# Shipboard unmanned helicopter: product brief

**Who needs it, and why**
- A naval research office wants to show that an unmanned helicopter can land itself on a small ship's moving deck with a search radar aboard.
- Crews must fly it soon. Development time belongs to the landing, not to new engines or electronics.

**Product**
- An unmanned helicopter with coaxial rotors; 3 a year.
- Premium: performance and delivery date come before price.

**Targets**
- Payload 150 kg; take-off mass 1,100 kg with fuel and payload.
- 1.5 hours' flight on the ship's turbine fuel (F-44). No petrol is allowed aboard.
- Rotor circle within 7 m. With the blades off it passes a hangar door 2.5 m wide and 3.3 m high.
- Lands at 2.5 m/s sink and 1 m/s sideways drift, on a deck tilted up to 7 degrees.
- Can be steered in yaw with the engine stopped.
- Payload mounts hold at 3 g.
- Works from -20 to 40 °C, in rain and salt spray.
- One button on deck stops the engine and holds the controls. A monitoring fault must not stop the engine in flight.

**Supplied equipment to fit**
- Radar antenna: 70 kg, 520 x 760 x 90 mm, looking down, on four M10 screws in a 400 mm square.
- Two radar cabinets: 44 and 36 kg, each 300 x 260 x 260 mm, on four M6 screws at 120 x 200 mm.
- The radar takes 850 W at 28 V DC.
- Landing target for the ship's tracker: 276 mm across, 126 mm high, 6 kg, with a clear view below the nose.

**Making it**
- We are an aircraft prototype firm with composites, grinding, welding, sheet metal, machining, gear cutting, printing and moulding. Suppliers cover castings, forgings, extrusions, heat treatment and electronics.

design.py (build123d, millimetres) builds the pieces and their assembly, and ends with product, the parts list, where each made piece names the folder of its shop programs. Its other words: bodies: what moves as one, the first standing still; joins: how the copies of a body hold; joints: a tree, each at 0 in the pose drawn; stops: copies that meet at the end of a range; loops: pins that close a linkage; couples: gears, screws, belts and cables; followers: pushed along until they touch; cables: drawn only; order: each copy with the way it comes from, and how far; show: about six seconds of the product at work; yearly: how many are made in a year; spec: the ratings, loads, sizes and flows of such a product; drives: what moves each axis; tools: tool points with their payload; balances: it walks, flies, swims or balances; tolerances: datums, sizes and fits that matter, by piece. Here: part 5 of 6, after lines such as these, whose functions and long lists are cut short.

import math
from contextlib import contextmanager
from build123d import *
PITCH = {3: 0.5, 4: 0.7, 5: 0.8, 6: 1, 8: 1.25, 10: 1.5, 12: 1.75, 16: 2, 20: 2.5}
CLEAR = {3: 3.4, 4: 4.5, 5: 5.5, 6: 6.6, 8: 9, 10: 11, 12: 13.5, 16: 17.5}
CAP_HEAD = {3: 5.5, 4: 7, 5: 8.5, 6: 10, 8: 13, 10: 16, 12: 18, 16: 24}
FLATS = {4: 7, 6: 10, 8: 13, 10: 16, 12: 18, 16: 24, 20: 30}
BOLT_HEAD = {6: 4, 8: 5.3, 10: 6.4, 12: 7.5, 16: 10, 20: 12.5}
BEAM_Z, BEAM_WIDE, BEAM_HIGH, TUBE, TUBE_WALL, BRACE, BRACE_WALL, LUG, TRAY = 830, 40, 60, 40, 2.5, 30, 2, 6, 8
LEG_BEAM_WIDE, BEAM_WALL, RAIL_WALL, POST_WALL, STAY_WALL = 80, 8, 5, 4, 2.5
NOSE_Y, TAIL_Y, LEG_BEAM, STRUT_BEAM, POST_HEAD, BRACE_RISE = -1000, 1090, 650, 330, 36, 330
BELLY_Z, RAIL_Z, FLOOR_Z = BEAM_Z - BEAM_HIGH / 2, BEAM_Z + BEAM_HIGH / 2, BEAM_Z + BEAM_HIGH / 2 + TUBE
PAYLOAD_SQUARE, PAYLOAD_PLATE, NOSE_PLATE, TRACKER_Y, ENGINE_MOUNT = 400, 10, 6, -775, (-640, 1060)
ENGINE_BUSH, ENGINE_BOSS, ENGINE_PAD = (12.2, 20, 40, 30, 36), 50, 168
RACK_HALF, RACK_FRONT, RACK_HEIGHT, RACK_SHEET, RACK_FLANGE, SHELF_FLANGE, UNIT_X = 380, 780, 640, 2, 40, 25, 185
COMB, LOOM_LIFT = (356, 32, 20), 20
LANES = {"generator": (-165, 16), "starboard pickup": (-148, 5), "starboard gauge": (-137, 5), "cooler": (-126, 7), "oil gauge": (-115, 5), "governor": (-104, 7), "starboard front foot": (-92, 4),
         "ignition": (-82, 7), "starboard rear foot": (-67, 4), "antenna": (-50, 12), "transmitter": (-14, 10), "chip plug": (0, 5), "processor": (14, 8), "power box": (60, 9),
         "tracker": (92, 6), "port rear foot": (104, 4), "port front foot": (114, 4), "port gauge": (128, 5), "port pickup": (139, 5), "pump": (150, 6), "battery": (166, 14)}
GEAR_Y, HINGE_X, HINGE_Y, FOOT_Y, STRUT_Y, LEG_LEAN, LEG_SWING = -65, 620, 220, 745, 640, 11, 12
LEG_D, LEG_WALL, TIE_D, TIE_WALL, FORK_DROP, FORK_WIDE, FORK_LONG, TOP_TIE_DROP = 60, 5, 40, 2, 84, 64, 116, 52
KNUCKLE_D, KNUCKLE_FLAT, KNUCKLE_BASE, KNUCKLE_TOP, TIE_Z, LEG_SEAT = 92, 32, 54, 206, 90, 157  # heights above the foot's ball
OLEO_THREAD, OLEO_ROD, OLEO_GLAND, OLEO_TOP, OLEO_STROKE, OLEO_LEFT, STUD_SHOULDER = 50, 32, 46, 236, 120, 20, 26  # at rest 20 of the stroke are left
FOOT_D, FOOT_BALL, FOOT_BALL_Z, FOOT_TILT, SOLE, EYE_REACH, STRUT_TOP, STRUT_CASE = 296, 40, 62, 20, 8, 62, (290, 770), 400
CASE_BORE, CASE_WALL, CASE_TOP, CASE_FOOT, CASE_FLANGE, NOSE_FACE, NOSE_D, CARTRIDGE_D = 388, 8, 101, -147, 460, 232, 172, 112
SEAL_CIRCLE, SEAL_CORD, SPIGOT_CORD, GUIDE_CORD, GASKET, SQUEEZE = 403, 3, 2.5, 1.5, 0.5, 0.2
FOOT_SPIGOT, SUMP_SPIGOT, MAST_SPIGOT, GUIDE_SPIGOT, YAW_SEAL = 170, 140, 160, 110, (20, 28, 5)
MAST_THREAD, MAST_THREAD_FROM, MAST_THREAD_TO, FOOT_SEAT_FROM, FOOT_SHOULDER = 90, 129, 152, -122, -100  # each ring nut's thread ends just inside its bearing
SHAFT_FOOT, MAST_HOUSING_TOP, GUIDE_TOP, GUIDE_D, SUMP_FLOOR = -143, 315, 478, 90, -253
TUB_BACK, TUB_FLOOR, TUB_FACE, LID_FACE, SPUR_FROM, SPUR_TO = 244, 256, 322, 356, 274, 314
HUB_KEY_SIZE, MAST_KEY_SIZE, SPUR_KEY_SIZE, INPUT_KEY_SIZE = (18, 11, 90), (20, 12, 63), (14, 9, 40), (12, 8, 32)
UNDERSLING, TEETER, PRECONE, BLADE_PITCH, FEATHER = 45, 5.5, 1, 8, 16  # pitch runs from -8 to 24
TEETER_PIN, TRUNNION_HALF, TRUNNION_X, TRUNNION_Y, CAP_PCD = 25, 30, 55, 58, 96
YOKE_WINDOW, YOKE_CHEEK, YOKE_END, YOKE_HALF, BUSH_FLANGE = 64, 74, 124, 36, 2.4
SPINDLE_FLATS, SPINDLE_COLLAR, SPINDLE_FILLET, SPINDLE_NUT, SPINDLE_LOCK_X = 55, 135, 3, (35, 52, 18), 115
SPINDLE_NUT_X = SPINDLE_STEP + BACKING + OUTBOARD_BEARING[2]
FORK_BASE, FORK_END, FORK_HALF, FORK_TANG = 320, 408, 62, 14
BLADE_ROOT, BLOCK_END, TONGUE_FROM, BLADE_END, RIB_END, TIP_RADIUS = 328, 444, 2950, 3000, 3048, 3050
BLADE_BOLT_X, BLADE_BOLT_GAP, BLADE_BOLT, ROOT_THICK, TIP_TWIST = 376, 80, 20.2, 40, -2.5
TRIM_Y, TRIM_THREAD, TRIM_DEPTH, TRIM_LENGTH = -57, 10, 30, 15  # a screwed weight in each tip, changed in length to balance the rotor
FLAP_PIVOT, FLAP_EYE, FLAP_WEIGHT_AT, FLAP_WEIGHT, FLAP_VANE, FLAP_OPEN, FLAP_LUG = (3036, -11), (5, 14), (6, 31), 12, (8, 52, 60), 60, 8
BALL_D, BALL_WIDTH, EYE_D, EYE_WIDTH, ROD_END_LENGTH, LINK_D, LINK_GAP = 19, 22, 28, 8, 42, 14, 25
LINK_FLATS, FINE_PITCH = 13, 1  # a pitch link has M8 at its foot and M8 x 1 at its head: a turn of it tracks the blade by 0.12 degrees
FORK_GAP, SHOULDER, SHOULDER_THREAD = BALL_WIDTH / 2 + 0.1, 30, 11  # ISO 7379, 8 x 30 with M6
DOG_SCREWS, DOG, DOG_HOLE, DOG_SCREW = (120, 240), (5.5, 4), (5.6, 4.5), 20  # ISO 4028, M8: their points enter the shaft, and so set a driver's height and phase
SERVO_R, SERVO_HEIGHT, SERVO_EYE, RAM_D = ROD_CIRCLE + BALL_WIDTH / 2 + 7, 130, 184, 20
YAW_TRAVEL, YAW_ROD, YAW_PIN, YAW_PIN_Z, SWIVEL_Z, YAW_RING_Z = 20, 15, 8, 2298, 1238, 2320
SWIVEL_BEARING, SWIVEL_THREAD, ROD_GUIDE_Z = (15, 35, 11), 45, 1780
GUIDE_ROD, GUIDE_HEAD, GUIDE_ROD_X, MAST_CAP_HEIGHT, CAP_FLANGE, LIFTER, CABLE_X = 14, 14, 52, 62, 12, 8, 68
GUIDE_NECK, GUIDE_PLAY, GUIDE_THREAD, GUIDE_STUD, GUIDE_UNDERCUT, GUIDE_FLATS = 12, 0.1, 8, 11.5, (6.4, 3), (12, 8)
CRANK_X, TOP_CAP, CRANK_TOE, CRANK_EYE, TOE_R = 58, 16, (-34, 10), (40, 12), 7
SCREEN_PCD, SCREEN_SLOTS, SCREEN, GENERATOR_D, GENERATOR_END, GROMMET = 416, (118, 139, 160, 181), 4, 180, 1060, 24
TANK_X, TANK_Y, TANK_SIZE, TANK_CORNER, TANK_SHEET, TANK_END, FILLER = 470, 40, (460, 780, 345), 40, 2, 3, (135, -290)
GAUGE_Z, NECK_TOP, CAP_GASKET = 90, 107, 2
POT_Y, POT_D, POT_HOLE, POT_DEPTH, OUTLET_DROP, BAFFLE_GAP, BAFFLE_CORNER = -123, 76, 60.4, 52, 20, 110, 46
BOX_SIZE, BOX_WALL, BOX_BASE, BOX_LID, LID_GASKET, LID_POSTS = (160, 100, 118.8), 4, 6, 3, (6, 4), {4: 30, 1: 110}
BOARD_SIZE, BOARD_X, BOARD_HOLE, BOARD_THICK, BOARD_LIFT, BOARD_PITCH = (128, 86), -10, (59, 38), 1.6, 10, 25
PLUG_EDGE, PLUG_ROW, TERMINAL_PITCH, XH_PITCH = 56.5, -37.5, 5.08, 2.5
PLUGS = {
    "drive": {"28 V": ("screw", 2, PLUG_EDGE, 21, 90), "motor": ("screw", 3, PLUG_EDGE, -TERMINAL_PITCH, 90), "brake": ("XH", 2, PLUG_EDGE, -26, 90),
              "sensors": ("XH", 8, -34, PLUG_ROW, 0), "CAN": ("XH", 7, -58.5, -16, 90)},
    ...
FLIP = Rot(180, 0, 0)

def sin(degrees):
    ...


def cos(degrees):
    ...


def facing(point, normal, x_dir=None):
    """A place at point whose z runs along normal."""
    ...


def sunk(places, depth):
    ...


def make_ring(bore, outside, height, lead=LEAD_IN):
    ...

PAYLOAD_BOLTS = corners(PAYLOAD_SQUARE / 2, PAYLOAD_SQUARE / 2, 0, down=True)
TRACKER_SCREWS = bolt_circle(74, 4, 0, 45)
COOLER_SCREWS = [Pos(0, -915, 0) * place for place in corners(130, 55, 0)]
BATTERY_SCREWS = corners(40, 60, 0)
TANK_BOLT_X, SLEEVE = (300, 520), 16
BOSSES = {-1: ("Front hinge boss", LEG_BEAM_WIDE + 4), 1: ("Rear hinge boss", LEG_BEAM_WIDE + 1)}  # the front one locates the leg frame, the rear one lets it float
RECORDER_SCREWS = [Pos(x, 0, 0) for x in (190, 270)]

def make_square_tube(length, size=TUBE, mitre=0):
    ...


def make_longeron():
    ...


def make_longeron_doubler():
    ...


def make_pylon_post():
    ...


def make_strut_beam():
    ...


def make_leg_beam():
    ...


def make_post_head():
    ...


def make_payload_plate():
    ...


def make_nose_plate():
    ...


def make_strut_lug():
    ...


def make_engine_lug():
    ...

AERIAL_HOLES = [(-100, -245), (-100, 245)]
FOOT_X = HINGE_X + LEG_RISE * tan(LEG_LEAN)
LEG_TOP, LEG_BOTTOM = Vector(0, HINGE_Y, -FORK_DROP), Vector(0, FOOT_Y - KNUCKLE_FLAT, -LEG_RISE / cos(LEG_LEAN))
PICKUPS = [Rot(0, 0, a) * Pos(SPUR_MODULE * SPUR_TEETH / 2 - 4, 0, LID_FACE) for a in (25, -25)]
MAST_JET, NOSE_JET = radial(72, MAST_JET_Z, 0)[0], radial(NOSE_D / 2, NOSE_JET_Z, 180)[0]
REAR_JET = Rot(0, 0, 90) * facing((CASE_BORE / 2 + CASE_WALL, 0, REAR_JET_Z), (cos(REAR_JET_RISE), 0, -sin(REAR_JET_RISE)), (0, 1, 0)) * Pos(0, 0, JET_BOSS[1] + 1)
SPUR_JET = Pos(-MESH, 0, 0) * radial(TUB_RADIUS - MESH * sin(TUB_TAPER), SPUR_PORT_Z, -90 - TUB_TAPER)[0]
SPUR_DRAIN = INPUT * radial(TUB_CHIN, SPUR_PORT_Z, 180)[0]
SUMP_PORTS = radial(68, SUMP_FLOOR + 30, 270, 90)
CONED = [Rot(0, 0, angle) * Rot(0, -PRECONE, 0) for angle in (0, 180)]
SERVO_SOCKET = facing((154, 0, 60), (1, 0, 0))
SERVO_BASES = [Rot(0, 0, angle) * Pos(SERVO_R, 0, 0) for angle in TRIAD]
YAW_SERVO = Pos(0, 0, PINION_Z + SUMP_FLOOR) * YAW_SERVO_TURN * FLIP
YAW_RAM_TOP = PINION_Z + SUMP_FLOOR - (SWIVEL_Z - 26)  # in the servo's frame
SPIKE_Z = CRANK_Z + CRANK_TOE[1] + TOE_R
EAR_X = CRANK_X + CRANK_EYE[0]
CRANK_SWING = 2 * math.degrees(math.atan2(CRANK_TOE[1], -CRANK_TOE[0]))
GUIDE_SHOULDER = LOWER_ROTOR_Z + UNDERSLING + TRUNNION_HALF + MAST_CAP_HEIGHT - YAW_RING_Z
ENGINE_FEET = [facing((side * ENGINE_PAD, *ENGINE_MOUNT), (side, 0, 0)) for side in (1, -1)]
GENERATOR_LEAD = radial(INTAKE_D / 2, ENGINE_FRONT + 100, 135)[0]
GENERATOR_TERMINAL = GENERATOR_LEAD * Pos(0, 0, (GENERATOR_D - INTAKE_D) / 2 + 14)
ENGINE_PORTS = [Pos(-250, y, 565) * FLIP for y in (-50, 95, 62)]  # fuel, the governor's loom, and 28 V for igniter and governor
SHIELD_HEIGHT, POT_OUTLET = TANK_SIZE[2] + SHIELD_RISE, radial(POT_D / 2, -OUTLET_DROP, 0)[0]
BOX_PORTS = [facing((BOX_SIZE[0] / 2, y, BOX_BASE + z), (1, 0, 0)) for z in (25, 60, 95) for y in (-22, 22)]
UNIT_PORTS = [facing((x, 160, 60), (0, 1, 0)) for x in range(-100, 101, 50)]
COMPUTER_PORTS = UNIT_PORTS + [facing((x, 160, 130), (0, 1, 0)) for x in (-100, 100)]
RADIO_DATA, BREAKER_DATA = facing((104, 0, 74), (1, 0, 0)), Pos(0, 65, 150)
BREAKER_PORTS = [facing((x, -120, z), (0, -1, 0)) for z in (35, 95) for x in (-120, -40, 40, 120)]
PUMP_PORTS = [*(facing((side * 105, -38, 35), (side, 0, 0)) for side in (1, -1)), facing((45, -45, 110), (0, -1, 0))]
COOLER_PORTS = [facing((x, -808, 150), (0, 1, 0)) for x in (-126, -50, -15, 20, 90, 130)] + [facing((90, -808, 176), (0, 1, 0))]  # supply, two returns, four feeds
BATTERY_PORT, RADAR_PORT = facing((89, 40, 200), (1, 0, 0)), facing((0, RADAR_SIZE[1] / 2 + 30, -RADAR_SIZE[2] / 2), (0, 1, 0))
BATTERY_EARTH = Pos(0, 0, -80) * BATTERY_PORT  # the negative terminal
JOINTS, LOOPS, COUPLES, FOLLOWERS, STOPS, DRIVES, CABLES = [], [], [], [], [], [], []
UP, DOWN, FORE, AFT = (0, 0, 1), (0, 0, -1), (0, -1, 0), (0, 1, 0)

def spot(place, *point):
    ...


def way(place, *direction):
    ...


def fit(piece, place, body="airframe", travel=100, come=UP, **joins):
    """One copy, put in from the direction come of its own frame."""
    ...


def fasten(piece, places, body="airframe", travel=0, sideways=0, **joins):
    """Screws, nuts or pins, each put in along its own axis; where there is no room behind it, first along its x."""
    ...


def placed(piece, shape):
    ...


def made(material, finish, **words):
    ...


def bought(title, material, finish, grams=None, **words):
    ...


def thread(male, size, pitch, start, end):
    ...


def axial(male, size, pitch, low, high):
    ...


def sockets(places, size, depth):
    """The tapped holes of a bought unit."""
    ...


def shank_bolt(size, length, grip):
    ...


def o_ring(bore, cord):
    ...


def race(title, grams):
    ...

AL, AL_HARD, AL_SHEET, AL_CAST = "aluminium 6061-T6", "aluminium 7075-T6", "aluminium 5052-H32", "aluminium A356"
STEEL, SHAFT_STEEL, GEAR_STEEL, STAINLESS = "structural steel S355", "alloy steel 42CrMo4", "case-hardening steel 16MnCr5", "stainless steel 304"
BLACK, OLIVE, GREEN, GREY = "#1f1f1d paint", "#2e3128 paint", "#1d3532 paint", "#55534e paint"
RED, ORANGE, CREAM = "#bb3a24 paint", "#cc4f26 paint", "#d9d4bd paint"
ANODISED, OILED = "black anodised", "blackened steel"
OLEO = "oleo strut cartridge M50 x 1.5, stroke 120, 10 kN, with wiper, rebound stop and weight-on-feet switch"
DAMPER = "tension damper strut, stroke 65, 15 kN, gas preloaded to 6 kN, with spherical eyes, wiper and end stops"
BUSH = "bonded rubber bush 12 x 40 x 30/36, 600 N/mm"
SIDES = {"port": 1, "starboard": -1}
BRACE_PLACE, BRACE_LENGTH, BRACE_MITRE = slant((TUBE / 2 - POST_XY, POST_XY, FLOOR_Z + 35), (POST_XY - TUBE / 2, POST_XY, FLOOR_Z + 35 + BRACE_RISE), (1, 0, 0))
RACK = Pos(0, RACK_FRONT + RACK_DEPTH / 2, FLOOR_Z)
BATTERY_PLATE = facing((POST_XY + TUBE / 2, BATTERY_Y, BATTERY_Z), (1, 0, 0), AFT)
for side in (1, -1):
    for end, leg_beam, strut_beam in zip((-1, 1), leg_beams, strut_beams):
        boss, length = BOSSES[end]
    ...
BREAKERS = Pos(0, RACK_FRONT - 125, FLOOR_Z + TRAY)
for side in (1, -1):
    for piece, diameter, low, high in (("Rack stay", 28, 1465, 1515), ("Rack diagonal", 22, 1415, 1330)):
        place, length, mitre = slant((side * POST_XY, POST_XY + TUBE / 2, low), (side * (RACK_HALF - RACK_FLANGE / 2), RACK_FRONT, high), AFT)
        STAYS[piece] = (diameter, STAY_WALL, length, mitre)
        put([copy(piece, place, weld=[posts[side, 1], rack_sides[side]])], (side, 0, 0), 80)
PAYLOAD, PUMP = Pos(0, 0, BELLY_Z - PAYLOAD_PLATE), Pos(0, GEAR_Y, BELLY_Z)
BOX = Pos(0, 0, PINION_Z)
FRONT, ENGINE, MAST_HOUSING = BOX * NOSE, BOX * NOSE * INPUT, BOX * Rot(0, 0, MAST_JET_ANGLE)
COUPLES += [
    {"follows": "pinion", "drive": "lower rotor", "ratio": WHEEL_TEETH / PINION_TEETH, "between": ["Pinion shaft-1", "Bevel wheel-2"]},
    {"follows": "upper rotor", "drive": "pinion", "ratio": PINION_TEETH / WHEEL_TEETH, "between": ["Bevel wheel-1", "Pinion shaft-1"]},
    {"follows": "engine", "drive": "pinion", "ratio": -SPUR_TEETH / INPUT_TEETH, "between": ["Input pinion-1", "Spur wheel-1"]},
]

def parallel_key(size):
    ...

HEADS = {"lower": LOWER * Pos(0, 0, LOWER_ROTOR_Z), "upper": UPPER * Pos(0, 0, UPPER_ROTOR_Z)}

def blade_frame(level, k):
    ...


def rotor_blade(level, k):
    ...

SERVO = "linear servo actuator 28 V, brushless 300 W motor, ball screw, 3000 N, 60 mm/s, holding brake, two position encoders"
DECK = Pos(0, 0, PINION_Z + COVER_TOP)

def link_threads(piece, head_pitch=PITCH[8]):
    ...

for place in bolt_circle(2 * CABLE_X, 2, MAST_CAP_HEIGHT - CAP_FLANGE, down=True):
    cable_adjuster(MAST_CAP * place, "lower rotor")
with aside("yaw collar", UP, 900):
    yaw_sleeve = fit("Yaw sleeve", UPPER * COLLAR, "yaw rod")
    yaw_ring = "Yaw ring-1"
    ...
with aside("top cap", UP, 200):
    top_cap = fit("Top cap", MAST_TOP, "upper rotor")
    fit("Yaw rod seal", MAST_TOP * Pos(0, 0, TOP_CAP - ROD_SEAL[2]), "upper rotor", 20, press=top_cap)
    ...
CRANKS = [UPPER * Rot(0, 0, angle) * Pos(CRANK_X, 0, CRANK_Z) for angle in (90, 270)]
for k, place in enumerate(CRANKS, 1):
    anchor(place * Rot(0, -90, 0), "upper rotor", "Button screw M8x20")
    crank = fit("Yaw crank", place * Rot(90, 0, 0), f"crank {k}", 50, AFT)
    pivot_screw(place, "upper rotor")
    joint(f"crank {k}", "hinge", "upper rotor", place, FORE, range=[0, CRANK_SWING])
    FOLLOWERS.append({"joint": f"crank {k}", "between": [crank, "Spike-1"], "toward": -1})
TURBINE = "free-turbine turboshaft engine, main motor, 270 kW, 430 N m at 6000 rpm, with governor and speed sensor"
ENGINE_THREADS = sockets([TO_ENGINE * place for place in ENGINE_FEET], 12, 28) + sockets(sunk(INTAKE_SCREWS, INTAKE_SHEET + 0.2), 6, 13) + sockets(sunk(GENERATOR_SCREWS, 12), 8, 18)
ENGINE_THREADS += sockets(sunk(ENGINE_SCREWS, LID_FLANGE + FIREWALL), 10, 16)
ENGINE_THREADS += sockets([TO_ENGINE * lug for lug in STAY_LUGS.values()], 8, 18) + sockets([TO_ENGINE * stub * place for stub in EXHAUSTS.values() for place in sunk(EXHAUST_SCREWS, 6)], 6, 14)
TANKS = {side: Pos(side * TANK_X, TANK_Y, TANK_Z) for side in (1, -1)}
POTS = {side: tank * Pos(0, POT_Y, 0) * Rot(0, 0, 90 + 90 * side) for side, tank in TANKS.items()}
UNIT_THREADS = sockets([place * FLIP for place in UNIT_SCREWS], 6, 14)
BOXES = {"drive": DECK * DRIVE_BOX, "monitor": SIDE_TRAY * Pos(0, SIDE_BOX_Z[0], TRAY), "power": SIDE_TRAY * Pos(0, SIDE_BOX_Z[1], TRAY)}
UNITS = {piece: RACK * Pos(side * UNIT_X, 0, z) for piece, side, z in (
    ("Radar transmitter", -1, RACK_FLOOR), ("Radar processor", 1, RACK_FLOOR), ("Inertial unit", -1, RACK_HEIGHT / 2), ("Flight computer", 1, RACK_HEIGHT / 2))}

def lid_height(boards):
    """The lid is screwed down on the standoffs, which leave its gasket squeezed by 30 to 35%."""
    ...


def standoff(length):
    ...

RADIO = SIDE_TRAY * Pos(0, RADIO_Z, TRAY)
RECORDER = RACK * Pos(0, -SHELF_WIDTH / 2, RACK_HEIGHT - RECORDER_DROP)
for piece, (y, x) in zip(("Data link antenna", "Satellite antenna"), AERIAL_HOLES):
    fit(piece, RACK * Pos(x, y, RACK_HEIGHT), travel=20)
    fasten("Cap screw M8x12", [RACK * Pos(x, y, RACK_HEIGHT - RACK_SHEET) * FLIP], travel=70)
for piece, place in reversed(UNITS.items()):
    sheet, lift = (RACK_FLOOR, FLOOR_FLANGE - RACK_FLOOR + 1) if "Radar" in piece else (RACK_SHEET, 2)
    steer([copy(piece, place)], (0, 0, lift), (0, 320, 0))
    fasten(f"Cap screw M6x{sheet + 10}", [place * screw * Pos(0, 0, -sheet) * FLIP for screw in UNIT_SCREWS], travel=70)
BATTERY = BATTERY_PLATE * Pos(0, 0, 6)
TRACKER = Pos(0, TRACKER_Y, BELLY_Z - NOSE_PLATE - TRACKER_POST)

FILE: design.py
fasten("Cap screw M6x22", [TRACKER * place * FLIP for place in sunk(TRACKER_SCREWS, 10)])
COOLER = Pos(0, 0, BELLY_Z)
fit("Oil cooler", COOLER, travel=250, come=FORE)
fit("Oil sight gauge", COOLER * facing((0, -990, 155), FORE), travel=20)
fasten("Cap screw M8x20", [COOLER * place * FLIP for place in sunk(COOLER_SCREWS, NOSE_PLATE)])
fit("Radar antenna", PAYLOAD, come=DOWN)
fasten("Cap screw M10x30", [PAYLOAD * place for place in sunk(PAYLOAD_BOLTS, -20)])

# Blades, and the cables that open their flaps: rope of 2.4 in a PTFE-lined sheath from the adjuster to the blade, swaged there to solid stainless wire of 2.
for level in HEADS:
    for k in (0, 1):
        pivot, frame, head = rotor_blade(level, k), blade_frame(level, k), HEADS[level] * Rot(0, 0, 180 * k)
        flap, grip, hub = f"{level} flap {k + 1}", f"{level} feather {k + 1}", f"{level} teeter"
        if level == "lower":
            start = [["flap lifter", spot(head, -CABLE_X, 0, UNDERSLING + TRUNNION_HALF + MAST_CAP_HEIGHT + LIFTER), DOWN], ["lower rotor", spot(head, -CABLE_X, 0, 106), DOWN],
                     ["lower rotor", spot(head, -72, 30, 86), way(head, 0.4, 1, 0)], ["lower rotor", spot(head, 0, 80, 90), way(head, 1, 0, 0)], [hub, spot(head, 66, 42, 82), way(head, 0.3, -1, -0.4)]]
            COUPLES.append({"follows": flap, "drive": "flap lifter", "ratio": FLAP_OPEN / YAW_TRAVEL, "cable": True})
        else:
            start = [[f"crank {k + 1}", spot(CRANKS[k], CRANK_EYE[0], 0, CRANK_EYE[1] - 7), DOWN], ["upper rotor", spot(head, 0, EAR_X, 56), DOWN],
                     ["upper rotor", spot(head, 24, 92, 36), way(head, 1, -0.3, 0.2)], [hub, spot(head, 68, 38, 56), way(head, 0.1, -1, 0)]]
            COUPLES.append({"follows": flap, "drive": f"crank {k + 1}", "ratio": FLAP_OPEN / CRANK_SWING, "cable": True})
        span = way(frame, 1, 0, 0)
        CABLES.append({"d": 2.5, "finish": "stainless steel", "through": start + [
            [hub, spot(head, YOKE_WINDOW - 3, 0, 24), DOWN], [hub, spot(frame, 80, 0, 0), span], [grip, spot(frame, BLADE_ROOT, 0, 0), span],
            [grip, spot(frame, BLADE_END + 2, 0, 0), span], [flap, spot(pivot, FLAP_EYE[0] - 2, FLAP_EYE[1], 0), span]]})

def flight(*values):
    return dict(zip(("lower rotor", "servo 1", "servo 2", "servo 3", "yaw"), values))

# Cables and hoses
TRAY_Z = RAIL_Z + LOOM_LIFT  # looms lie between the longerons, in the combs on the cross beams


def route(diameter, start, end, *bends, finish="black rubber", last="airframe", carried=0):
    """From one socket to another, leaving each along its z, in straight runs with rounded bends; the last body carries so many of them."""
    points = [start.position, *map(Vector, bends), end.position]
    through = [["airframe", spot(start, 0, 0, 0), way(start)]]
    for k in range(1, len(points) - 1):
        before, after = points[k] - points[k - 1], points[k + 1] - points[k]
        reach = min(40 + 4 * diameter, before.length * (0.9 if k == 1 else 0.48), after.length * (0.9 if k == len(points) - 2 else 0.48))
        for leg, sense in ((before, -1), (after, 1)):
            through.append([last if k > len(bends) - carried else "airframe", spot(Pos(), *(points[k] + leg.normalized() * sense * reach)), way(Pos(), *leg)])
    CABLES.append({"d": diameter, "finish": finish, "through": through + [[last, spot(end, 0, 0, 0), way(end, *DOWN)]]})


def ahead(place, distance):
    return spot(place, 0, 0, distance)


def astern(place, y, lane=None):
    """Straight aft from a socket at the rack's back, and from there down to a lane under the rack."""
    turn = [(place.position.X, y, place.position.Z)]
    return turn if lane is None else turn + [(lane + (place.position.X - lane) * 0.5, y, TRAY_Z + 10), (lane, TAIL_Y + 50, TRAY_Z)][place.position.X < RACK_HALF :]


def jumper(diameter, start, end, y):
    route(diameter, start, end, *astern(start, y), *astern(end, y))


def round_deck(radius, z, *angles):
    return [(radius * cos(angle), radius * sin(angle), z) for angle in angles]


SOCKETS = {title: [place * port * Pos(0, 0, 36) for port in BOX_PORTS] for title, place in BOXES.items()}
SOCKETS |= {piece: [place * port for port in (COMPUTER_PORTS if piece == "Flight computer" else UNIT_PORTS)] for piece, place in UNITS.items()}
drive, monitor, power = (SOCKETS[title] for title in BOXES)
transmitter, processor, inertial, computer = (SOCKETS[piece] for piece in UNITS)
feeds = [BREAKERS * port for port in BREAKER_PORTS]
servos = [DECK * base * SERVO_SOCKET for base in SERVO_BASES] + [YAW_SERVO * SERVO_SOCKET]
radio = [RADIO * facing((side * 104, 0, 45), (side, 0, 0)) for side in (1, -1)]
cooler, pump, governor = ([frame * port for port in ports] for frame, ports in ((COOLER, COOLER_PORTS), (PUMP, PUMP_PORTS), (ENGINE, ENGINE_PORTS)))

# Supply
x, diameter = LANES["generator"]

route(diameter, ENGINE * GENERATOR_TERMINAL, feeds[0], ahead(ENGINE * GENERATOR_LEAD, 130), (-270, -600, 935), (x, -480, 935), (x, -370, TRAY_Z), (x, 330, TRAY_Z), ahead(feeds[0], 110))
x, diameter = LANES["battery"]
route(diameter, BATTERY * BATTERY_PORT, feeds[3], ahead(BATTERY * BATTERY_PORT, 120), (x, -490, 925), (x, -370, TRAY_Z), (x, 330, TRAY_Z), ahead(feeds[3], 110), finish="#b3301f rubber")
# Earth leads, from the battery to the engine's port bolt and on to a screw of the battery plate. Their lugs, on bare metal under the heads, are left out
engine_earth, frame_earth = ENGINE_FEET[0] * Pos(0, 0, ENGINE_BUSH[4] + BOLT_HEAD[12]), BATTERY_PLATE * BATTERY_SCREWS[2] * Pos(0, 0, -8)
route(diameter, BATTERY * BATTERY_EARTH, engine_earth, ahead(BATTERY * BATTERY_EARTH, 76))
strap = facing(engine_earth.position + Vector(FORE) * FLATS[12] / 2, FORE), facing(frame_earth.position + Vector(UP) * CAP_HEAD[8] / 2, UP)
route(diameter, *strap, ahead(strap[0], 116))
route(12, feeds[7], drive[1], ahead(feeds[7], 200), (120, 335, 1260), (370, 260, 1300), ahead(drive[1], 95))
x, diameter = LANES["cooler"]
route(diameter, feeds[4], cooler[0], ahead(feeds[4], 170), (x, 260, TRAY_Z), (x, -600, TRAY_Z), ahead(cooler[0], 70))
x, diameter = LANES["ignition"]
route(diameter, feeds[5], governor[2], ahead(feeds[5], 170), (x, 260, TRAY_Z), (x, -400, TRAY_Z), ahead(governor[2], 90))
for name, feed, socket, y in (("power box", feeds[6], power[0], 1300), ("processor", feeds[2], processor[2], 1190), ("transmitter", feeds[1], transmitter[2], 1220)):
    x, diameter = LANES[name]
    route(diameter, socket, feed, *astern(socket, y, x), (x, 500, TRAY_Z), (x, 380, TRAY_Z - 22), (feed.position.X, 380, feed.position.Z))
for diameter, start, end, y in ((7, power[1], computer[4], 1290), (7, power[3], inertial[4], 1320), (6, power[5], monitor[4], 1295), (7, power[4], radio[0], 1310)):
    jumper(diameter, start, end, y)
PUMP_SOCKET = PUMP * facing((109, 0, 35), (1, 0, 0))
x, diameter = LANES["pump"]
route(diameter, power[2], PUMP_SOCKET, *astern(power[2], 1325, x), (x, 60, TRAY_Z), ahead(PUMP_SOCKET, 48))

# Servos
route(9, drive[5], servos[0], ahead(drive[5], 70), *round_deck(400, 1630, 58), ahead(servos[0], 85))
route(9, drive[3], servos[1], ahead(drive[3], 90), *round_deck(430, 1570, 62, 100, 140, 178), ahead(servos[1], 90))
route(9, drive[4], servos[2], ahead(drive[4], 70), *round_deck(400, 1630, 355), ahead(servos[2], 85))
route(9, drive[0], servos[3], ahead(drive[0], 80), (350, 120, 1255), (150, 140, 1255), ahead(servos[3], 55))
route(6, computer[1], drive[2], *astern(computer[1], 1160), (10, 1150, 1400), (10, 600, 1400), (380, 330, 1420), ahead(drive[2], 115))

# Data and aerials
for diameter, start, end, y in ((6, monitor[0], computer[3], 1280), (6, computer[0], inertial[3], 1170), (8, transmitter[4], processor[0], 1170), (6, processor[4], computer[2], 1175), (6, RADIO * RADIO_DATA, computer[6], 1390)):
    jumper(diameter, start, end, y)
route(5, computer[5], BREAKERS * BREAKER_DATA, *astern(computer[5], 1130), (0, 1130, 1350), (0, (BREAKERS * BREAKER_DATA).position.Y, 1350))
x, diameter = LANES["antenna"]
route(diameter, transmitter[3], PAYLOAD * RADAR_PORT, *astern(transmitter[3], 1260), (x, 1260, TRAY_Z), (x, 490, TRAY_Z), ahead(PAYLOAD * RADAR_PORT, 90))
route(5, computer[0], RECORDER * facing((160, -45, -70), (-1, 0, 0)), *astern(computer[0], 1145), (-10, 1140, 1440), (-10, 737, 1454))
x, diameter = LANES["tracker"]
route(diameter, computer[1], TRACKER, *astern(computer[1], 1200, x), (x, -600, TRAY_Z), (0, TRACKER_Y, TRAY_Z + 20))
link_aerial, satellite = (RACK * facing((x, y + radius, RACK_HEIGHT + 10), AFT) for (y, x), radius in zip(AERIAL_HOLES, (35, 45)))
route(6, radio[1], link_aerial, ahead(radio[1], 60), (420, 960, 1565), (link_aerial.position.X, 960, 1550))
route(5, inertial[0], satellite, *astern(inertial[0], 1150), (-100, 1150, 1565), (satellite.position.X, 1000, 1550))

# Sensors, to the monitor
for (title, side), place in zip(SIDES.items(), sorted((FRONT * place * Pos(0, 0, 24) for place in PICKUPS), key=lambda place: -place.position.X)):
    x, diameter = LANES[f"{title} pickup"]
    route(diameter, monitor[1], place, *astern(monitor[1], 1335, x), (x, -245, TRAY_Z), (side * 150, -245, 1490), (side * 150, -400, 1512), ahead(place, 22))
    gauge = TANKS[side] * facing((-side * 30, -TANK_SIZE[1] / 2 - 24, GAUGE_Z), (-side, 0, 0))
    x, diameter = LANES[f"{title} gauge"]
    route(diameter, monitor[3], gauge, *astern(monitor[3], 1345, x), (x, gauge.position.Y, TRAY_Z), (x, gauge.position.Y, gauge.position.Z))  # in a fire sleeve ahead of the tank
    for which, end in (("front", -1), ("rear", 1)):  # under the doubler, out along the leg beam, past the end of the hinge and down the leg
        x, diameter = LANES[f"{title} {which} foot"]
        y, switch = GEAR_Y + end * (HINGE_Y + 85), Pos(side * FOOT_X, GEAR_Y + end * FOOT_Y, FOOT_BALL_Z + OLEO_TOP)
        plane = Pos(side * HINGE_X, GEAR_Y, BEAM_Z) * Rot(0, -side * LEG_LEAN, 0)
        on_leg = [LEG_TOP + (LEG_BOTTOM - LEG_TOP) * share for share in (0.12, 0.7)]
        route(diameter, monitor[5], switch, *astern(monitor[5], 1365, x), (x, y + 10 * end, TRAY_Z), (x, y + 10 * end, BELLY_Z - 4), (side * HINGE_X, y, BEAM_Z - 8),
              *(spot(plane, 0, end * (point.Y + 25), point.Z + 23) for point in on_leg), ahead(switch, 60), last=f"{title} legs", carried=3)
chip_plug, oil_gauge = BOX * SUMP_PORTS[1] * Pos(0, 0, 22), COOLER * facing((-30, -1004, 155), (-1, 0, 0))
x, diameter = LANES["chip plug"]
route(diameter, monitor[1], chip_plug, *astern(monitor[1], 1335, x), (x, 80, TRAY_Z), ahead(chip_plug, 60))
x, diameter = LANES["governor"]
route(diameter, monitor[2], governor[1], *astern(monitor[2], 1355, x), (x, -400, TRAY_Z), ahead(governor[1], 90))
x, diameter = LANES["oil gauge"]
route(diameter, monitor[2], oil_gauge, *astern(monitor[2], 1355, x), (x, -700, TRAY_Z), (-215, -790, 955), (-215, -1004, 955))


def plug_mouth(title, level, plug):
    """Where the wires go in, in the box's frame, with z out of the mouth."""
    kind, poles, x, y, angle = PLUGS[title][plug]
    row = Pos(BOARD_X + x, y, BOX_BASE + BOARD_LIFT + BOARD_THICK + level * (BOARD_PITCH + BOARD_THICK)) * Rot(0, 0, angle)
    if kind == "XH":
        return row * Pos((poles - 1) * XH_PITCH / 2, 0.5, 7)
    return row * facing(((poles - 1) * TERMINAL_PITCH / 2, -5.4, 6), (0, -1, 0 if angle == 90 else 2))


def wire(title, level, plug, socket):
    """From a panel socket, along the gap beside the boards, to a plug."""
    start, mouth = BOX_PORTS[socket] * Pos(0, 0, -8) * FLIP, plug_mouth(title, level, plug)
    riser, (_, y, z), before = BOARD_X + BOARD_SIZE[0] / 2 + 9, start.position, Vector(ahead(mouth, 7))
    if way(mouth)[0] > 0.9:
        bends = [(riser, y, z), (riser, before.Y, before.Z)] if math.hypot(before.Y - y, before.Z - z) > 14 else []
    else:
        lane = mouth.position.Z + (13.5 if way(mouth)[2] > 0.99 else 22)
        bends = [(riser, y, z), (riser, y, lane)] if abs(lane - z) > 14 else [(riser + 3, y, z), (riser - 10, y, lane)][: 1 if before.X > riser - 25 else 2]
        bends += [(before.X, before.Y, lane)] + ([] if way(mouth)[2] > 0.99 else [before])
    route(2, BOXES[title] * start, BOXES[title] * mouth, *(spot(BOXES[title], *bend) for bend in bends), finish="#b3301f rubber")


# Inside the boxes: from the panel sockets to each plug of each board
for level, own in enumerate((0, 3, 4, 5)):
    for plug, socket in (("28 V", 1), ("CAN", 2), ("motor", own), ("brake", own), ("sensors", own)):
        wire("drive", level, plug, socket)
for plug, *sources in (("28 V", 4), ("CAN", 0), ("gauges", 1, 2, 3), ("leg switches", 5), ("speed pickups", 1), ("governor and stop relay", 2, 4)):
    for socket in sources:
        wire("monitor", 0, plug, socket)
for plug, socket in (("28 V", 0), ("servo contactor", 0), ("computer", 1), ("fuel pump and valve", 2), ("inertial", 3), ("radio", 4), ("monitor", 5), ("monitor's stop", 5)):
    wire("power", 0, plug, socket)
for x, plug in ((5, "servo stop"), (-5, "fuel stop")):
    mouth = BOXES["power"] * plug_mouth("power", 0, plug)
    route(2, BOXES["power"] * Pos(x, 0, lid_height(1) + BOX_LID - 42) * FLIP, mouth, spot(BOXES["power"], x, 0, 65), spot(BOXES["power"], x, 43, 60), ahead(mouth, 7), finish="#b3301f rubber")

# Fuel and oil hoses
for side, inlet in zip((1, -1), pump):
    route(14, POTS[side] * POT_OUTLET * Pos(0, 0, 26), inlet)
route(14, pump[2], governor[0], ahead(pump[2], 300), ahead(governor[0], 70))
sump_drain, spur_drain = (place * Pos(0, 0, 26) for place in (BOX * SUMP_PORTS[0], FRONT * SPUR_DRAIN))
nose_jet, mast_jet, spur_jet, rear_jet = (place * Pos(0, 0, 24) for place in (FRONT * NOSE_JET, MAST_HOUSING * MAST_JET, FRONT * SPUR_JET, BOX * REAR_JET))
route(14, cooler[1], sump_drain, ahead(cooler[1], 646), ahead(sump_drain, 68))
route(14, cooler[2], spur_drain, ahead(cooler[2], 516), ahead(spur_drain, 80))
route(12, cooler[3], nose_jet, ahead(cooler[3], 550), (40, -262, 1090), ahead(nose_jet, 140))
route(12, cooler[4], mast_jet, ahead(cooler[4], 868), (-20, 300, 1000), (-125, 290, 1640), ahead(mast_jet, 68))
route(12, cooler[5], spur_jet, ahead(cooler[5], 510), ahead(spur_jet, 60))
route(12, cooler[6], rear_jet, ahead(cooler[6], 900), (30, 290, 1080), ahead(rear_jet, 70))

PULLER = axial(False, 8, PITCH[8], YOKE_CHEEK + 5.5 - 14, YOKE_CHEEK + 5.5)
PIECES = {
    "Leg beam": made(STEEL, OLIVE),
    "Strut beam": made(STEEL, OLIVE),
    "Longeron": made(STEEL, OLIVE),
    "Longeron doubler": made(STEEL, OLIVE),
    "Pylon post": made(STEEL, OLIVE),
    "Pylon brace": made(STEEL, OLIVE),
    "Nose hanger": made(STEEL, OLIVE),
    "Post head": made(STEEL, OLIVE),
    "Front hinge boss": made(STEEL, OLIVE),
    "Rear hinge boss": made(STEEL, OLIVE),
    "Beam sleeve": made(STEEL, OLIVE),  # its welds are dressed flush
    "Payload plate": made(STEEL, OLIVE),
    "Nose plate": made(STEEL, OLIVE),
    "Strut lug": made(STEEL, OLIVE),
    "Engine lug": made(STEEL, OLIVE),
    "Engine boss": made(STEEL, OLIVE),
    "Engine bush": bought(BUSH, "rubber NBR", "black rubber", 70),
    "Engine bush sleeve": bought(BUSH, "steel", "zinc steel", 55),
    "Battery plate": made(STEEL, OLIVE),
    "Breaker plate": made(STEEL, OLIVE),
    "Rack side": made(STEEL, RED),
    "Rack floor": made(STEEL, RED),
    "Rack shelf": made(STEEL, RED),
    "Rack top": made(STEEL, RED),
    "Side tray": made(STEEL, BLACK),
    "Rack stay": made(STEEL, OLIVE),
    "Rack diagonal": made(STEEL, CREAM),
    "Loom comb": made("rubber NBR", "black rubber"),
    "Hinge bush": bought("flanged bronze bush 16 x 20 x 17, PTFE lined", "bronze", "bronze"),
    "Port leg": made(STEEL, RED, folder="leg"),
    "Starboard leg": made(STEEL, GREEN, folder="leg"),
    "Port tie": made(STEEL, RED, folder="tie"),
    "Starboard tie": made(STEEL, GREEN, folder="tie"),
    "Port top tie": made(STEEL, RED, folder="top_tie"),
    "Starboard top tie": made(STEEL, GREEN, folder="top_tie"),
    "Port leg fork": made(STEEL, RED, folder="leg_fork"),
    "Starboard leg fork": made(STEEL, GREEN, folder="leg_fork"),
    "Port knuckle": made(STEEL, RED, folder="knuckle", threads=axial(False, OLEO_THREAD, 1.5, KNUCKLE_BASE, KNUCKLE_BASE + OLEO_THREAD + 2)),
    "Starboard knuckle": made(STEEL, GREEN, folder="knuckle", threads=axial(False, OLEO_THREAD, 1.5, KNUCKLE_BASE, KNUCKLE_BASE + OLEO_THREAD + 2)),
    "Port eye post": made(STEEL, RED, folder="eye_post"),
    "Starboard eye post": made(STEEL, GREEN, folder="eye_post"),
    "Ball stud": made("stainless steel 316", "stainless steel", threads=axial(True, 20, 2.5, STUD_SHOULDER + 4, STUD_SHOULDER + 26)),
    "Foot": made(AL, ORANGE),
    "Foot cap": made(AL, ORANGE),
    "Sole": made("rubber EPDM", "black rubber"),
    "Damper strut": bought(DAMPER, "steel", BLACK, 1700),
    "Damper strut rod": bought(DAMPER, "steel", "chrome", 700),
    "Foot oleo": bought(OLEO, "steel", BLACK, 1500, threads=axial(True, OLEO_THREAD, 1.5, KNUCKLE_BASE, KNUCKLE_BASE + OLEO_THREAD)),
    "Foot oleo rod": bought(OLEO, "steel", "chrome", 800, threads=axial(False, 20, 2.5, STUD_SHOULDER + 4, STUD_SHOULDER + 30)),
    "Hinge bolt M16x140": shank_bolt(16, 140, FORK_LONG),
    "Strut bolt M12x70": shank_bolt(12, 70, BEAM_WIDE + 2 * LUG),
    "Rod bolt M12x50": shank_bolt(12, 50, 34),
    "Gearbox housing": made(AL_CAST, OLIVE),
    "Gearbox cover": made(AL_HARD, OLIVE),
    "Mast housing": made(AL_HARD, OLIVE),
    "Swash guide": made(AL_HARD, ANODISED),
    "Foot housing": made(AL_HARD, OLIVE),
    "Sump": made(AL, OLIVE),
    "Spur case": made(AL, OLIVE),
    "Spur cover": made(AL, OLIVE),
    "Pinion cartridge": made(SHAFT_STEEL, OILED),  # its flange is faced to suit the backlash
    "Spur gasket": made("rubber FKM", "black rubber"),
    "Pinion spacer": made(SHAFT_STEEL, "steel"),  # faced to suit, so that the tight nut leaves the rollers without play
    "Bevel wheel": made(GEAR_STEEL, "steel"),
    "Pinion shaft": made(GEAR_STEEL, "steel", threads=axial(True, 45, 1.5, -328, 0.5 - SPUR_TO)),
    "Spur wheel": made(GEAR_STEEL, "steel"),
    "Input pinion": made(GEAR_STEEL, "steel"),
    "Lower wheel hub": made(SHAFT_STEEL, OILED, threads=axial(True, MAST_THREAD, 2, SHAFT_FOOT, FOOT_SEAT_FROM)),
    "Upper wheel hub": made(SHAFT_STEEL, OILED),
    "Outer shaft": made(SHAFT_STEEL, OILED, threads=axial(True, MAST_THREAD, 2, MAST_THREAD_FROM, MAST_THREAD_TO)),
    "Inner shaft": made(SHAFT_STEEL, OILED),
    "Mast bearing inner ring": race("four-point ball bearing QJ1018, 90 x 140 x 24, 88 kN", 650),
    "Mast bearing outer ring": race("four-point ball bearing QJ1018, 90 x 140 x 24, 88 kN", 620),
    "Steady bearing inner ring": race("ball bearing 61916-2RS C3, 80 x 110 x 16, 25 kN", 190),
    "Steady bearing outer ring": race("ball bearing 61916-2RS C3, 80 x 110 x 16, 25 kN", 190),
    "Intershaft bearing inner ring": race("cylindrical roller bearing NU1016, 80 x 125 x 22, 70 kN", 270),
    "Intershaft bearing outer ring": race("cylindrical roller bearing NU1016, 80 x 125 x 22, 70 kN", 720),
    "Input bearing inner ring": race("ball bearing 6208, 40 x 80 x 18, 32 kN", 180),
    "Input bearing outer ring": race("ball bearing 6208, 40 x 80 x 18, 32 kN", 190),
    "Pilot bearing inner ring": race("cylindrical roller bearing NJ205 E, 25 x 52 x 15, 32 kN", 60),
    "Pilot bearing outer ring": race("cylindrical roller bearing NJ205 E, 25 x 52 x 15, 32 kN", 70),
    "Pinion bearing inner ring": race("taper roller bearing 30210, 50 x 90 x 21.75, 76 kN", 362),
    "Pinion bearing outer ring": race("taper roller bearing 30210, 50 x 90 x 21.75, 76 kN", 178),
    "Freewheel outer race": bought("sprag freewheel coupling, bore 40, 900 N m", "bearing steel", "steel", 1400),
    "Freewheel inner race": bought("sprag freewheel coupling, bore 40, 900 N m", "bearing steel", "steel", 1300),
    "Mast ring nut": bought("self-locking ring nut KM18, M90 x 2", "steel", "steel", threads=axial(False, 90, 2, 0, 16)),
    "Pinion ring nut": bought("self-locking ring nut KM9, M45 x 1.5", "steel", "steel", threads=axial(False, 45, 1.5, 0, 10)),
    "Inner shaft key": parallel_key(HUB_KEY_SIZE),
    "Outer shaft key": parallel_key(MAST_KEY_SIZE),
    "Spur wheel key": parallel_key(SPUR_KEY_SIZE),
    "Freewheel key": parallel_key(INPUT_KEY_SIZE),
    "Mast seal": bought("rotary shaft seal 80 x 100 x 10, FKM", "rubber FKM", "black rubber", 62),
    "Input seal": bought("rotary shaft seal 40 x 62 x 7, FKM", "rubber FKM", "black rubber", 24),
    "Yaw ram seal": bought("rod seal 20 x 28 x 5, FKM u-cup", "rubber FKM", "black rubber", 2),
    "Yaw rod seal": bought("rod seal 15 x 23 x 5, FKM u-cup", "rubber FKM", "black rubber", 2),
    "Mast plug": made("phosphor bronze", "bronze"),
    "Cover O-ring": o_ring(SEAL_CIRCLE - SEAL_CORD, SEAL_CORD),
    "Foot O-ring": o_ring(FOOT_SPIGOT, SPIGOT_CORD),
    "Sump O-ring": o_ring(SUMP_SPIGOT, SPIGOT_CORD),
    "Cartridge O-ring": o_ring(CARTRIDGE_D, SPIGOT_CORD),
    "Mast O-ring": o_ring(MAST_SPIGOT, SPIGOT_CORD),
    "Guide O-ring": o_ring(GUIDE_SPIGOT, GUIDE_CORD),
    "Bonded seal": bought("bonded seal M8, 8.7 x 14 x 1, FKM", "steel", "zinc steel", 1),
    "Speed pickup": bought("magnetic speed pickup sensor M12 x 1.5, with thread sealant", "stainless steel", "steel", 70, threads=axial(True, 12, 1.5, -41, 0)),
    "Oil jet": bought("oil jet 2.5 mm, taper stud M12 x 1.5 with sealant, 37 degree flare 3/8 inch", "steel", "zinc steel", 35, threads=axial(True, 12, 1.5, -12, 0)),
    "Hose nipple": bought("hose nipple, taper stud M16 x 1.5 with sealant, 37 degree flare 1/2 inch", "steel", "zinc steel", 50, threads=axial(True, 16, 1.5, -12, 0)),
    "Chip plug": bought("magnetic chip detector plug M16 x 1.5, with captive seal", "steel", "zinc steel", 70, threads=axial(True, 16, 1.5, -12, 0)),
    "Breather": bought("gearbox breather M16 x 1.5, with captive seal", "steel", "zinc steel", 110, threads=axial(True, 16, 1.5, -12, 0)),
    "Lower trunnion": made(SHAFT_STEEL, OILED),
    "Upper trunnion": made(SHAFT_STEEL, OILED),
    "Lower teeter pin": made(SHAFT_STEEL, OILED, threads=PULLER),
    "Upper teeter pin": made(SHAFT_STEEL, OILED, threads=PULLER),
    "Teeter bush": bought("flanged bronze bush 25 x 30 x 15, PTFE lined", "bronze", "bronze"),
    "Hub yoke": made(SHAFT_STEEL, OILED, threads=[thread(False, 36, 1.5, spot(arm, YOKE_WINDOW, 0, 0), spot(arm, YOKE_END - 18, 0, 0)) for arm in CONED]),
    "Spindle": made(SHAFT_STEEL, OILED, threads=axial(True, 36, 1.5, 78, 105) + axial(True, SPINDLE_NUT[0], 1.5, SPINDLE_NUT_X - 1, SPINDLE_NUT_X + SPINDLE_NUT[2])),
    "Abutment ring": made(SHAFT_STEEL, OILED),
    "Backing ring": made(SHAFT_STEEL, OILED),
    "Blade grip": made(AL_HARD, ANODISED),
    "Blade fork": made(AL_HARD, ANODISED),
    "Pitch horn": made(AL_HARD, ANODISED),
    "Feather bearing inner ring": race("double row angular contact ball bearing 3008-2RS, 40 x 68 x 21, 25 kN", 120),
    "Feather bearing outer ring": race("double row angular contact ball bearing 3008-2RS, 40 x 68 x 21, 25 kN", 130),
    "Thrust bearing housing washer": race("roller thrust bearing 81208, 40 x 68 x 19, 255 kN static", 160),
    "Thrust bearing shaft washer": race("roller thrust bearing 81208, 40 x 68 x 19, 255 kN static", 110),
    "Outboard bearing inner ring": race("double row angular contact ball bearing 3207-2RS, 35 x 72 x 27, 40 kN", 200),
    "Outboard bearing outer ring": race("double row angular contact ball bearing 3207-2RS, 35 x 72 x 27, 40 kN", 240),
    "Spindle nut": bought("precision lock nut M35 x 1.5, 52 x 18, with axial locking screws in its face", "steel", "steel", threads=axial(False, SPINDLE_NUT[0], 1.5, 0, SPINDLE_NUT[2])),
    "Mast cap": made(AL_HARD, ANODISED),
    "Head bearing inner ring": race("ball bearing 61812-2RS C3, 60 x 78 x 10, 11.9 kN", 50),
    "Head bearing outer ring": race("ball bearing 61812-2RS C3, 60 x 78 x 10, 11.9 kN", 55),
    "Intershaft seal": bought("rotary shaft seal 60 x 80 x 8, FKM", "rubber FKM", "black rubber", 38),
    "Teeter stop": made("rubber NR", "black rubber"),
    "Lower rotor blade": made("bakelite", "#6a6668 paint"),
    "Upper rotor blade": made("bakelite", "#c9a3a0 paint"),
    "Lower foam core": made("foam", "#e8e0c0 plastic"),
    "Upper foam core": made("foam", "#e8e0c0 plastic"),
    "Lower foam filler": made("foam", "#e8e0c0 plastic"),
    "Upper foam filler": made("foam", "#e8e0c0 plastic"),
    "Root block": made(AL_HARD, "aluminium"),
    "Nose weight": made(STAINLESS, "stainless steel"),
    "Cable tube": made(AL, "aluminium"),
    "Tip rib": made(AL_HARD, "aluminium"),
    "Tip flap": made(AL_HARD, "aluminium"),
    "Trim weight": bought("threaded balance weight M10 x 15 with hexagon socket, from a set of 5 to 30 long, with thread lock", "stainless steel", "steel", threads=axial(True, TRIM_THREAD, 1.5, -TRIM_LENGTH, 0)),
    "Flap weight": bought("tungsten alloy balance weight 12 x 8, ground", "tungsten alloy", "steel", 16),
    "Blade bolt M20x100": shank_bolt(20, 100, ROOT_THICK + 2 * FORK_TANG),
    "Lower swash ball": made("phosphor bronze", "bronze"),
    "Upper swash ball": made("phosphor bronze", "bronze"),
    "Swash seat": made("acetal (POM)", "black plastic"),
    "Swash inner ring": made(AL_HARD, ANODISED),
    "Swash outer ring": made(AL_HARD, ANODISED),
    "Inner clamp ring": made(AL_HARD, ANODISED),
    "Outer clamp ring": made(AL_HARD, ANODISED),
    "Swash bearing inner ring": race("thin section bearing 150 x 176 x 13, four-point, 2RS, greased for life, 23 kN", 253),
    "Swash bearing outer ring": race("thin section bearing 150 x 176 x 13, four-point, 2RS, greased for life, 23 kN", 211),
    "Rod end": bought("rod end M8, male, bore 8, wide high-misalignment ball, 12 kN", "stainless steel", "steel", 30, threads=axial(True, 8, 1.25, -ROD_END_LENGTH, -18)),
    "Rod end ball": bought("rod end M8, male, bore 8, wide high-misalignment ball, 12 kN", "bearing steel", "chrome", 22),
    "Fine rod end": bought("rod end M8 x 1, male, bore 8, wide high-misalignment ball, 12 kN", "stainless steel", "steel", 30, threads=axial(True, 8, FINE_PITCH, -ROD_END_LENGTH, -18)),
    "Fine rod end ball": bought("rod end M8 x 1, male, bore 8, wide high-misalignment ball, 12 kN", "bearing steel", "chrome", 22),
    "Lower pitch link": made(AL_HARD, ANODISED, threads=link_threads("Lower pitch link", FINE_PITCH)),
    "Upper pitch link": made(AL_HARD, GREY, threads=link_threads("Upper pitch link", FINE_PITCH)),
    "Transfer rod": made(AL_HARD, GREY, threads=link_threads("Transfer rod")),
    "Servo link": made(AL_HARD, ANODISED, threads=link_threads("Servo link")),
    "Scissor link": made(AL_HARD, ANODISED),
    "Long scissor link": made(AL_HARD, GREY),
    "Scissor anchor": made(AL_HARD, ANODISED),
    "Scissor bracket": made(AL, OLIVE),
    "Shoulder screw": bought("shoulder screw ISO 7379 8 x 30, M6, 12.9, with thread lock", "steel", "blackened steel", threads=axial(True, 6, 1, -SHOULDER - SHOULDER_THREAD, -SHOULDER)),
    "Lower driver": made(AL_HARD, ANODISED),
    "Upper driver": made(AL, ANODISED),
    "Dog point screw": bought("dog point set screw ISO 4028 M8 x 20, 45H, with thread lock", "steel", "blackened steel", threads=axial(True, 8, 1.25, DOG[1] - DOG_SCREW, 0)),
    "Swash servo": bought(SERVO, "aluminium", OLIVE, 3900),
    "Swash servo ram": bought(SERVO, "steel", "chrome", 400, threads=sockets([facing((-7, 0, SERVO_EYE), (-1, 0, 0))], 8, 17)),
    "Yaw servo": bought(SERVO + ", face mounted", "aluminium", OLIVE, 3900),
    "Yaw servo ram": bought(SERVO + ", face mounted", "steel", "chrome", 300, threads=axial(True, 10, 1.5, YAW_RAM_TOP - 10, YAW_RAM_TOP)),
    "Yaw rod": made("stainless steel 316", "stainless steel", threads=axial(True, YAW_ROD, 1, SWIVEL_Z - 8, SWIVEL_Z + 18) + axial(True, YAW_ROD, 1, SPIKE_Z - 9, SPIKE_Z + 18)),
    "Yaw rod nut": bought("self-locking ring nut KM2, M15 x 1", "steel", "steel", threads=axial(False, YAW_ROD, 1, 0, 5)),
    "Swivel bearing inner ring": race("four-point ball bearing QJ202, 15 x 35 x 11, 12.7 kN", 28),
    "Swivel bearing outer ring": race("four-point ball bearing QJ202, 15 x 35 x 11, 12.7 kN", 32),
    "Swivel cup": made("steel C45", OILED, threads=axial(True, SWIVEL_THREAD, 1.5, -8, SWIVEL_BEARING[2] - 0.5) + axial(False, 10, 1.5, -26, -12)),
    "Swivel cap": made("steel C45", OILED, threads=axial(False, SWIVEL_THREAD, 1.5, -4, SWIVEL_BEARING[2] - 3)),
    "Yaw rod guide": made("phosphor bronze", "bronze"),  # it halves the length that could buckle or whirl
    "Yaw pin": bought("hardened dowel pin ISO 8734, 8 m6 x 80", "bearing steel", "ground steel"),
    "Yaw sleeve": made("phosphor bronze", "bronze"),
    "Yaw ring": made(AL_HARD, ANODISED),
    "Collar bearing inner ring": race("ball bearing 61814-2RS, 70 x 90 x 10, 12 kN", 65),
    "Collar bearing outer ring": race("ball bearing 61814-2RS, 70 x 90 x 10, 12 kN", 70),
    "Guide rod": made(SHAFT_STEEL, OILED, threads=axial(True, GUIDE_THREAD, 1.25, GUIDE_UNDERCUT[1], GUIDE_STUD) + axial(True, GUIDE_THREAD, 1.25, GUIDE_SHOULDER - GUIDE_STUD, GUIDE_SHOULDER - GUIDE_UNDERCUT[1])),
    "Guide head": made(SHAFT_STEEL, OILED, threads=axial(False, GUIDE_THREAD, 1.25, -16, 0)),
    "Flap lifter": made(AL_HARD, ANODISED),
    "Top cap": made(AL_HARD, ANODISED),
    "Yaw crank": made(AL_HARD, ANODISED),
    "Droop stop": made(STEEL, OILED),
    "Droop stop pin": bought("hardened dowel pin ISO 8734, 6 m6 x 30", "bearing steel", "ground steel"),
    "Cable adjuster": bought("control cable adjuster M6 x 20, with a seat for the sheath", "stainless steel", "steel", 6, threads=axial(True, 6, 1, -20, 0)),
    "Spike": made("steel C45", OILED, threads=axial(False, YAW_ROD, 1, 0, 21)),

    "Turboshaft engine": bought(TURBINE, "steel", "#3a322c paint", 132000, threads=ENGINE_THREADS),
    "Turboshaft output shaft": bought(TURBINE, "steel", "steel", 2950),
    "Starter-generator": bought("starter-generator 28 V 150 A", "steel", BLACK, 15000, threads=sockets([Pos(0, 0, GENERATOR_END - 4)], 12, 14)),
    "Generator band": made(AL, "aluminium"),
    "Generator cap": made(AL, "aluminium", threads=axial(True, 12, 1.75, -15, -3)),
    "Intake lip": made(AL_SHEET, GREY),
    "Intake drum": made(AL_SHEET, GREY),
    "Intake screen": made(AL_SHEET, BLACK),
    "Grommet": bought("cable grommet, bore 16, for a hole of 24", "rubber CR", "black rubber"),
    "Firewall": made(STAINLESS, "#3a322c paint"),
    "Exhaust flange": made(STAINLESS, RED),
    "Exhaust pipe": made(STAINLESS, RED),  # exhausts and firewall have silicone paint for 650 C
    "Exhaust tail": made(STAINLESS, "#94402e paint"),
    "Tail ring": made(STAINLESS, RED),
    "Tail steady": made(STAINLESS, RED),
    "Stay lug": made(STAINLESS, RED),
    "Exhaust stay": made(STAINLESS, CREAM, threads=link_threads("Exhaust stay")),
    "Port tank shell": made(AL_SHEET, "#7c2c1c paint"),
    "Starboard tank shell": made(AL_SHEET, OLIVE),
    "Tank front": made(AL_SHEET, OLIVE),
    "Tank back": made(AL_SHEET, OLIVE),
    "Tank boss": made(AL, OLIVE, threads=axial(False, 16, 1.5, -TANK_END, 12)),
    "Tank angle": made(AL, OLIVE),
    "Tank baffle": made(AL_SHEET, "aluminium"),
    "Tank pot": made(AL, OLIVE, threads=axial(False, 12, 1.5, -POT_DEPTH, 12 - POT_DEPTH)),
    "Drain valve": bought("fuel drain valve, push to open, M12 x 1.5 with captive seal", "brass", "nickel", 30, threads=axial(True, 12, 1.5, -12, 0)),
    "Shield post": made(AL, OLIVE),
    "Heat shield": made(STAINLESS, OLIVE),  # silicone paint, on the outside only
    "Filler neck": made(AL, OLIVE, threads=axial(True, 56, 2, NECK_TOP - 20, NECK_TOP)),
    "Filler cap": made(AL, ANODISED, threads=axial(False, 56, 2, -18, -4)),
    "Filler gasket": made("rubber NBR", "black rubber"),
    "Vent pipe": made(STAINLESS, "stainless steel"),
    "Fuel gauge": bought("fuel level sensor with dial, M16 x 1.5 with captive seal, 0.5 to 4.5 V", "aluminium", "aluminium", 180, threads=axial(True, 16, 1.5, -12, 0)),
    "Fuel": bought("turbine fuel F-44, liquid, 110 litres", "liquid kerosene", "#d8c060 plastic", 90000),
    "Box base": made(AL, BLACK),
    "Box wall": made(AL, BLACK, threads=[thread(False, 20, 1.5, spot(place, 0, 0, 0), spot(place, 0, 0, -BOX_WALL)) for place in BOX_PORTS]),
    "Box lid": made(AL, BLACK),
    "Power box lid": made(AL, BLACK),
    "Lid gasket": made("foam", "black rubber"),  # closed-cell EPDM
    "Servo drive board": made("FR4", "green"),
    "Power board": made("FR4", "green"),
    "Monitor board": made("FR4", "green"),
    "Short standoff": standoff(BOARD_LIFT),
    "Stack standoff": standoff(BOARD_PITCH),
    "Lid standoff": standoff(LID_POSTS[4]),
    "Long standoff": standoff(LID_POSTS[1]),
    "Emergency stop button": bought("emergency stop button 22 mm, 40 mm head, twist release, 2 NC, IP67", "plastic", "red plastic", 70, threads=axial(True, 22, 1, -14, 0)),
    "Stop button nut": bought("panel ring nut M22 x 1", "brass", "nickel", threads=axial(False, 22, 1, 0, 5)),
    "Connector": bought("circular connector, keyed, panel socket M20 with plug, IP67, 45 A", "aluminium", "#4b4c3a paint", 60, threads=axial(True, 20, 1.5, -8, 0)),
    "Radar transmitter": bought("sea surveillance radar, transmitter, 28 V 600 W", "aluminium", OLIVE, 44000, threads=UNIT_THREADS),
    "Radar processor": bought("sea surveillance radar, signal processor, 28 V 250 W", "aluminium", OLIVE, 36000, threads=UNIT_THREADS),
    "Radar antenna": bought("sea surveillance radar, antenna pod", "aluminium", "#2a261c paint", 70000),
    "Flight computer": bought("flight control computer with air data sensors, 28 V 90 W", "aluminium", "#27262c paint", 18000, threads=UNIT_THREADS),
    "Inertial unit": bought("inertial navigation unit with compass and satellite receiver, 28 V 70 W", "aluminium", "#27262c paint", 20000, threads=UNIT_THREADS),
    "Data link radio": bought("data link radio modem, 28 V 60 W", "aluminium", BLACK, 2400),
    "Flight recorder": bought("flight data recorder, 28 V 8 W", "steel", "#d5262b paint", 2800, threads=sockets([place * facing((0, 0, 0), AFT) for place in RECORDER_SCREWS], 6, 12)),
    "Satellite antenna": bought("satellite navigation antenna", "plastic", "black plastic", 250, threads=sockets([FLIP], 8, 14)),
    "Data link antenna": bought("data link antenna", "plastic", "black plastic", 250, threads=sockets([FLIP], 8, 14)),
    "Battery": bought("nickel-cadmium aircraft battery 24 V 22 Ah, with 300 A terminal fuse", "steel", ORANGE, 24000, threads=sockets([place * FLIP for place in BATTERY_SCREWS], 8, 18)),
    "Breaker unit": bought("DC distribution unit 28 V 150 A: generator regulator, contactors worked over CAN, fuse and circuit breakers", "aluminium", BLACK, 7500),
    "Oil cooler": bought("oil cooler with tank, filter, fan and 28 V 120 W pressure and scavenge pump, filled", "aluminium", GREEN, 16000, threads=sockets([place * FLIP for place in COOLER_SCREWS], 8, 16) + [thread(False, 16, 1.5, (0, -990, 155), (0, -976, 155))]),
    "Oil sight gauge": bought("oil pressure and temperature sensor with dial, M16 x 1.5 with captive seal", "aluminium", "aluminium", 180, threads=axial(True, 16, 1.5, -12, 0)),
    "Fuel pump and valve": bought("fuel pump 28 V 80 W with filter and normally closed shut-off valve", "aluminium", GREY, 3500),
    "Tracker post": made(AL, "#c8703e paint"),
    "Tracker head": bought("laser tracker target with radar altimeter, 28 V 20 W", "aluminium", BLACK, 6000),
}
for name, entry in PIECES.items():
    if "bought" not in entry:
        entry.setdefault("folder", name.lower().replace(" ", "_"))

if __name__ == "__main__":
    assembly = Compound(children=[
        *placed("Leg beam", make_leg_beam()),  # Leg beam
        *placed("Strut beam", make_strut_beam()),  # Strut beam
        *placed("Longeron", make_longeron()),  # Longeron
        *placed("Longeron doubler", make_longeron_doubler()),  # Longeron doubler
        *placed("Pylon post", make_pylon_post()),  # Pylon post
        *placed("Pylon brace", make_square_tube(BRACE_LENGTH, BRACE, BRACE_MITRE)),  # Pylon brace
        *placed("Nose hanger", make_square_tube(BEAM_HIGH)),  # Nose hanger
        *placed("Post head", make_post_head()),  # Post head
        *placed("Front hinge boss", make_ring(20, 32, BOSSES[-1][1])),  # Front hinge boss
        *placed("Rear hinge boss", make_ring(20, 32, BOSSES[1][1])),  # Rear hinge boss
        *placed("Beam sleeve", make_ring(CLEAR[8], SLEEVE, LEG_BEAM_WIDE, 0)),  # Beam sleeve
        *placed("Payload plate", make_payload_plate()),  # Payload plate
        *placed("Nose plate", make_nose_plate()),  # Nose plate
        *placed("Strut lug", make_strut_lug()),  # Strut lug
        *placed("Engine lug", make_engine_lug()),  # Engine lug
        *placed("Engine boss", make_ring(ENGINE_BUSH[2], ENGINE_BOSS, ENGINE_BUSH[3])),  # Engine boss
        *placed("Engine bush", make_ring(*ENGINE_BUSH[1:4], 0)),  # Engine bush
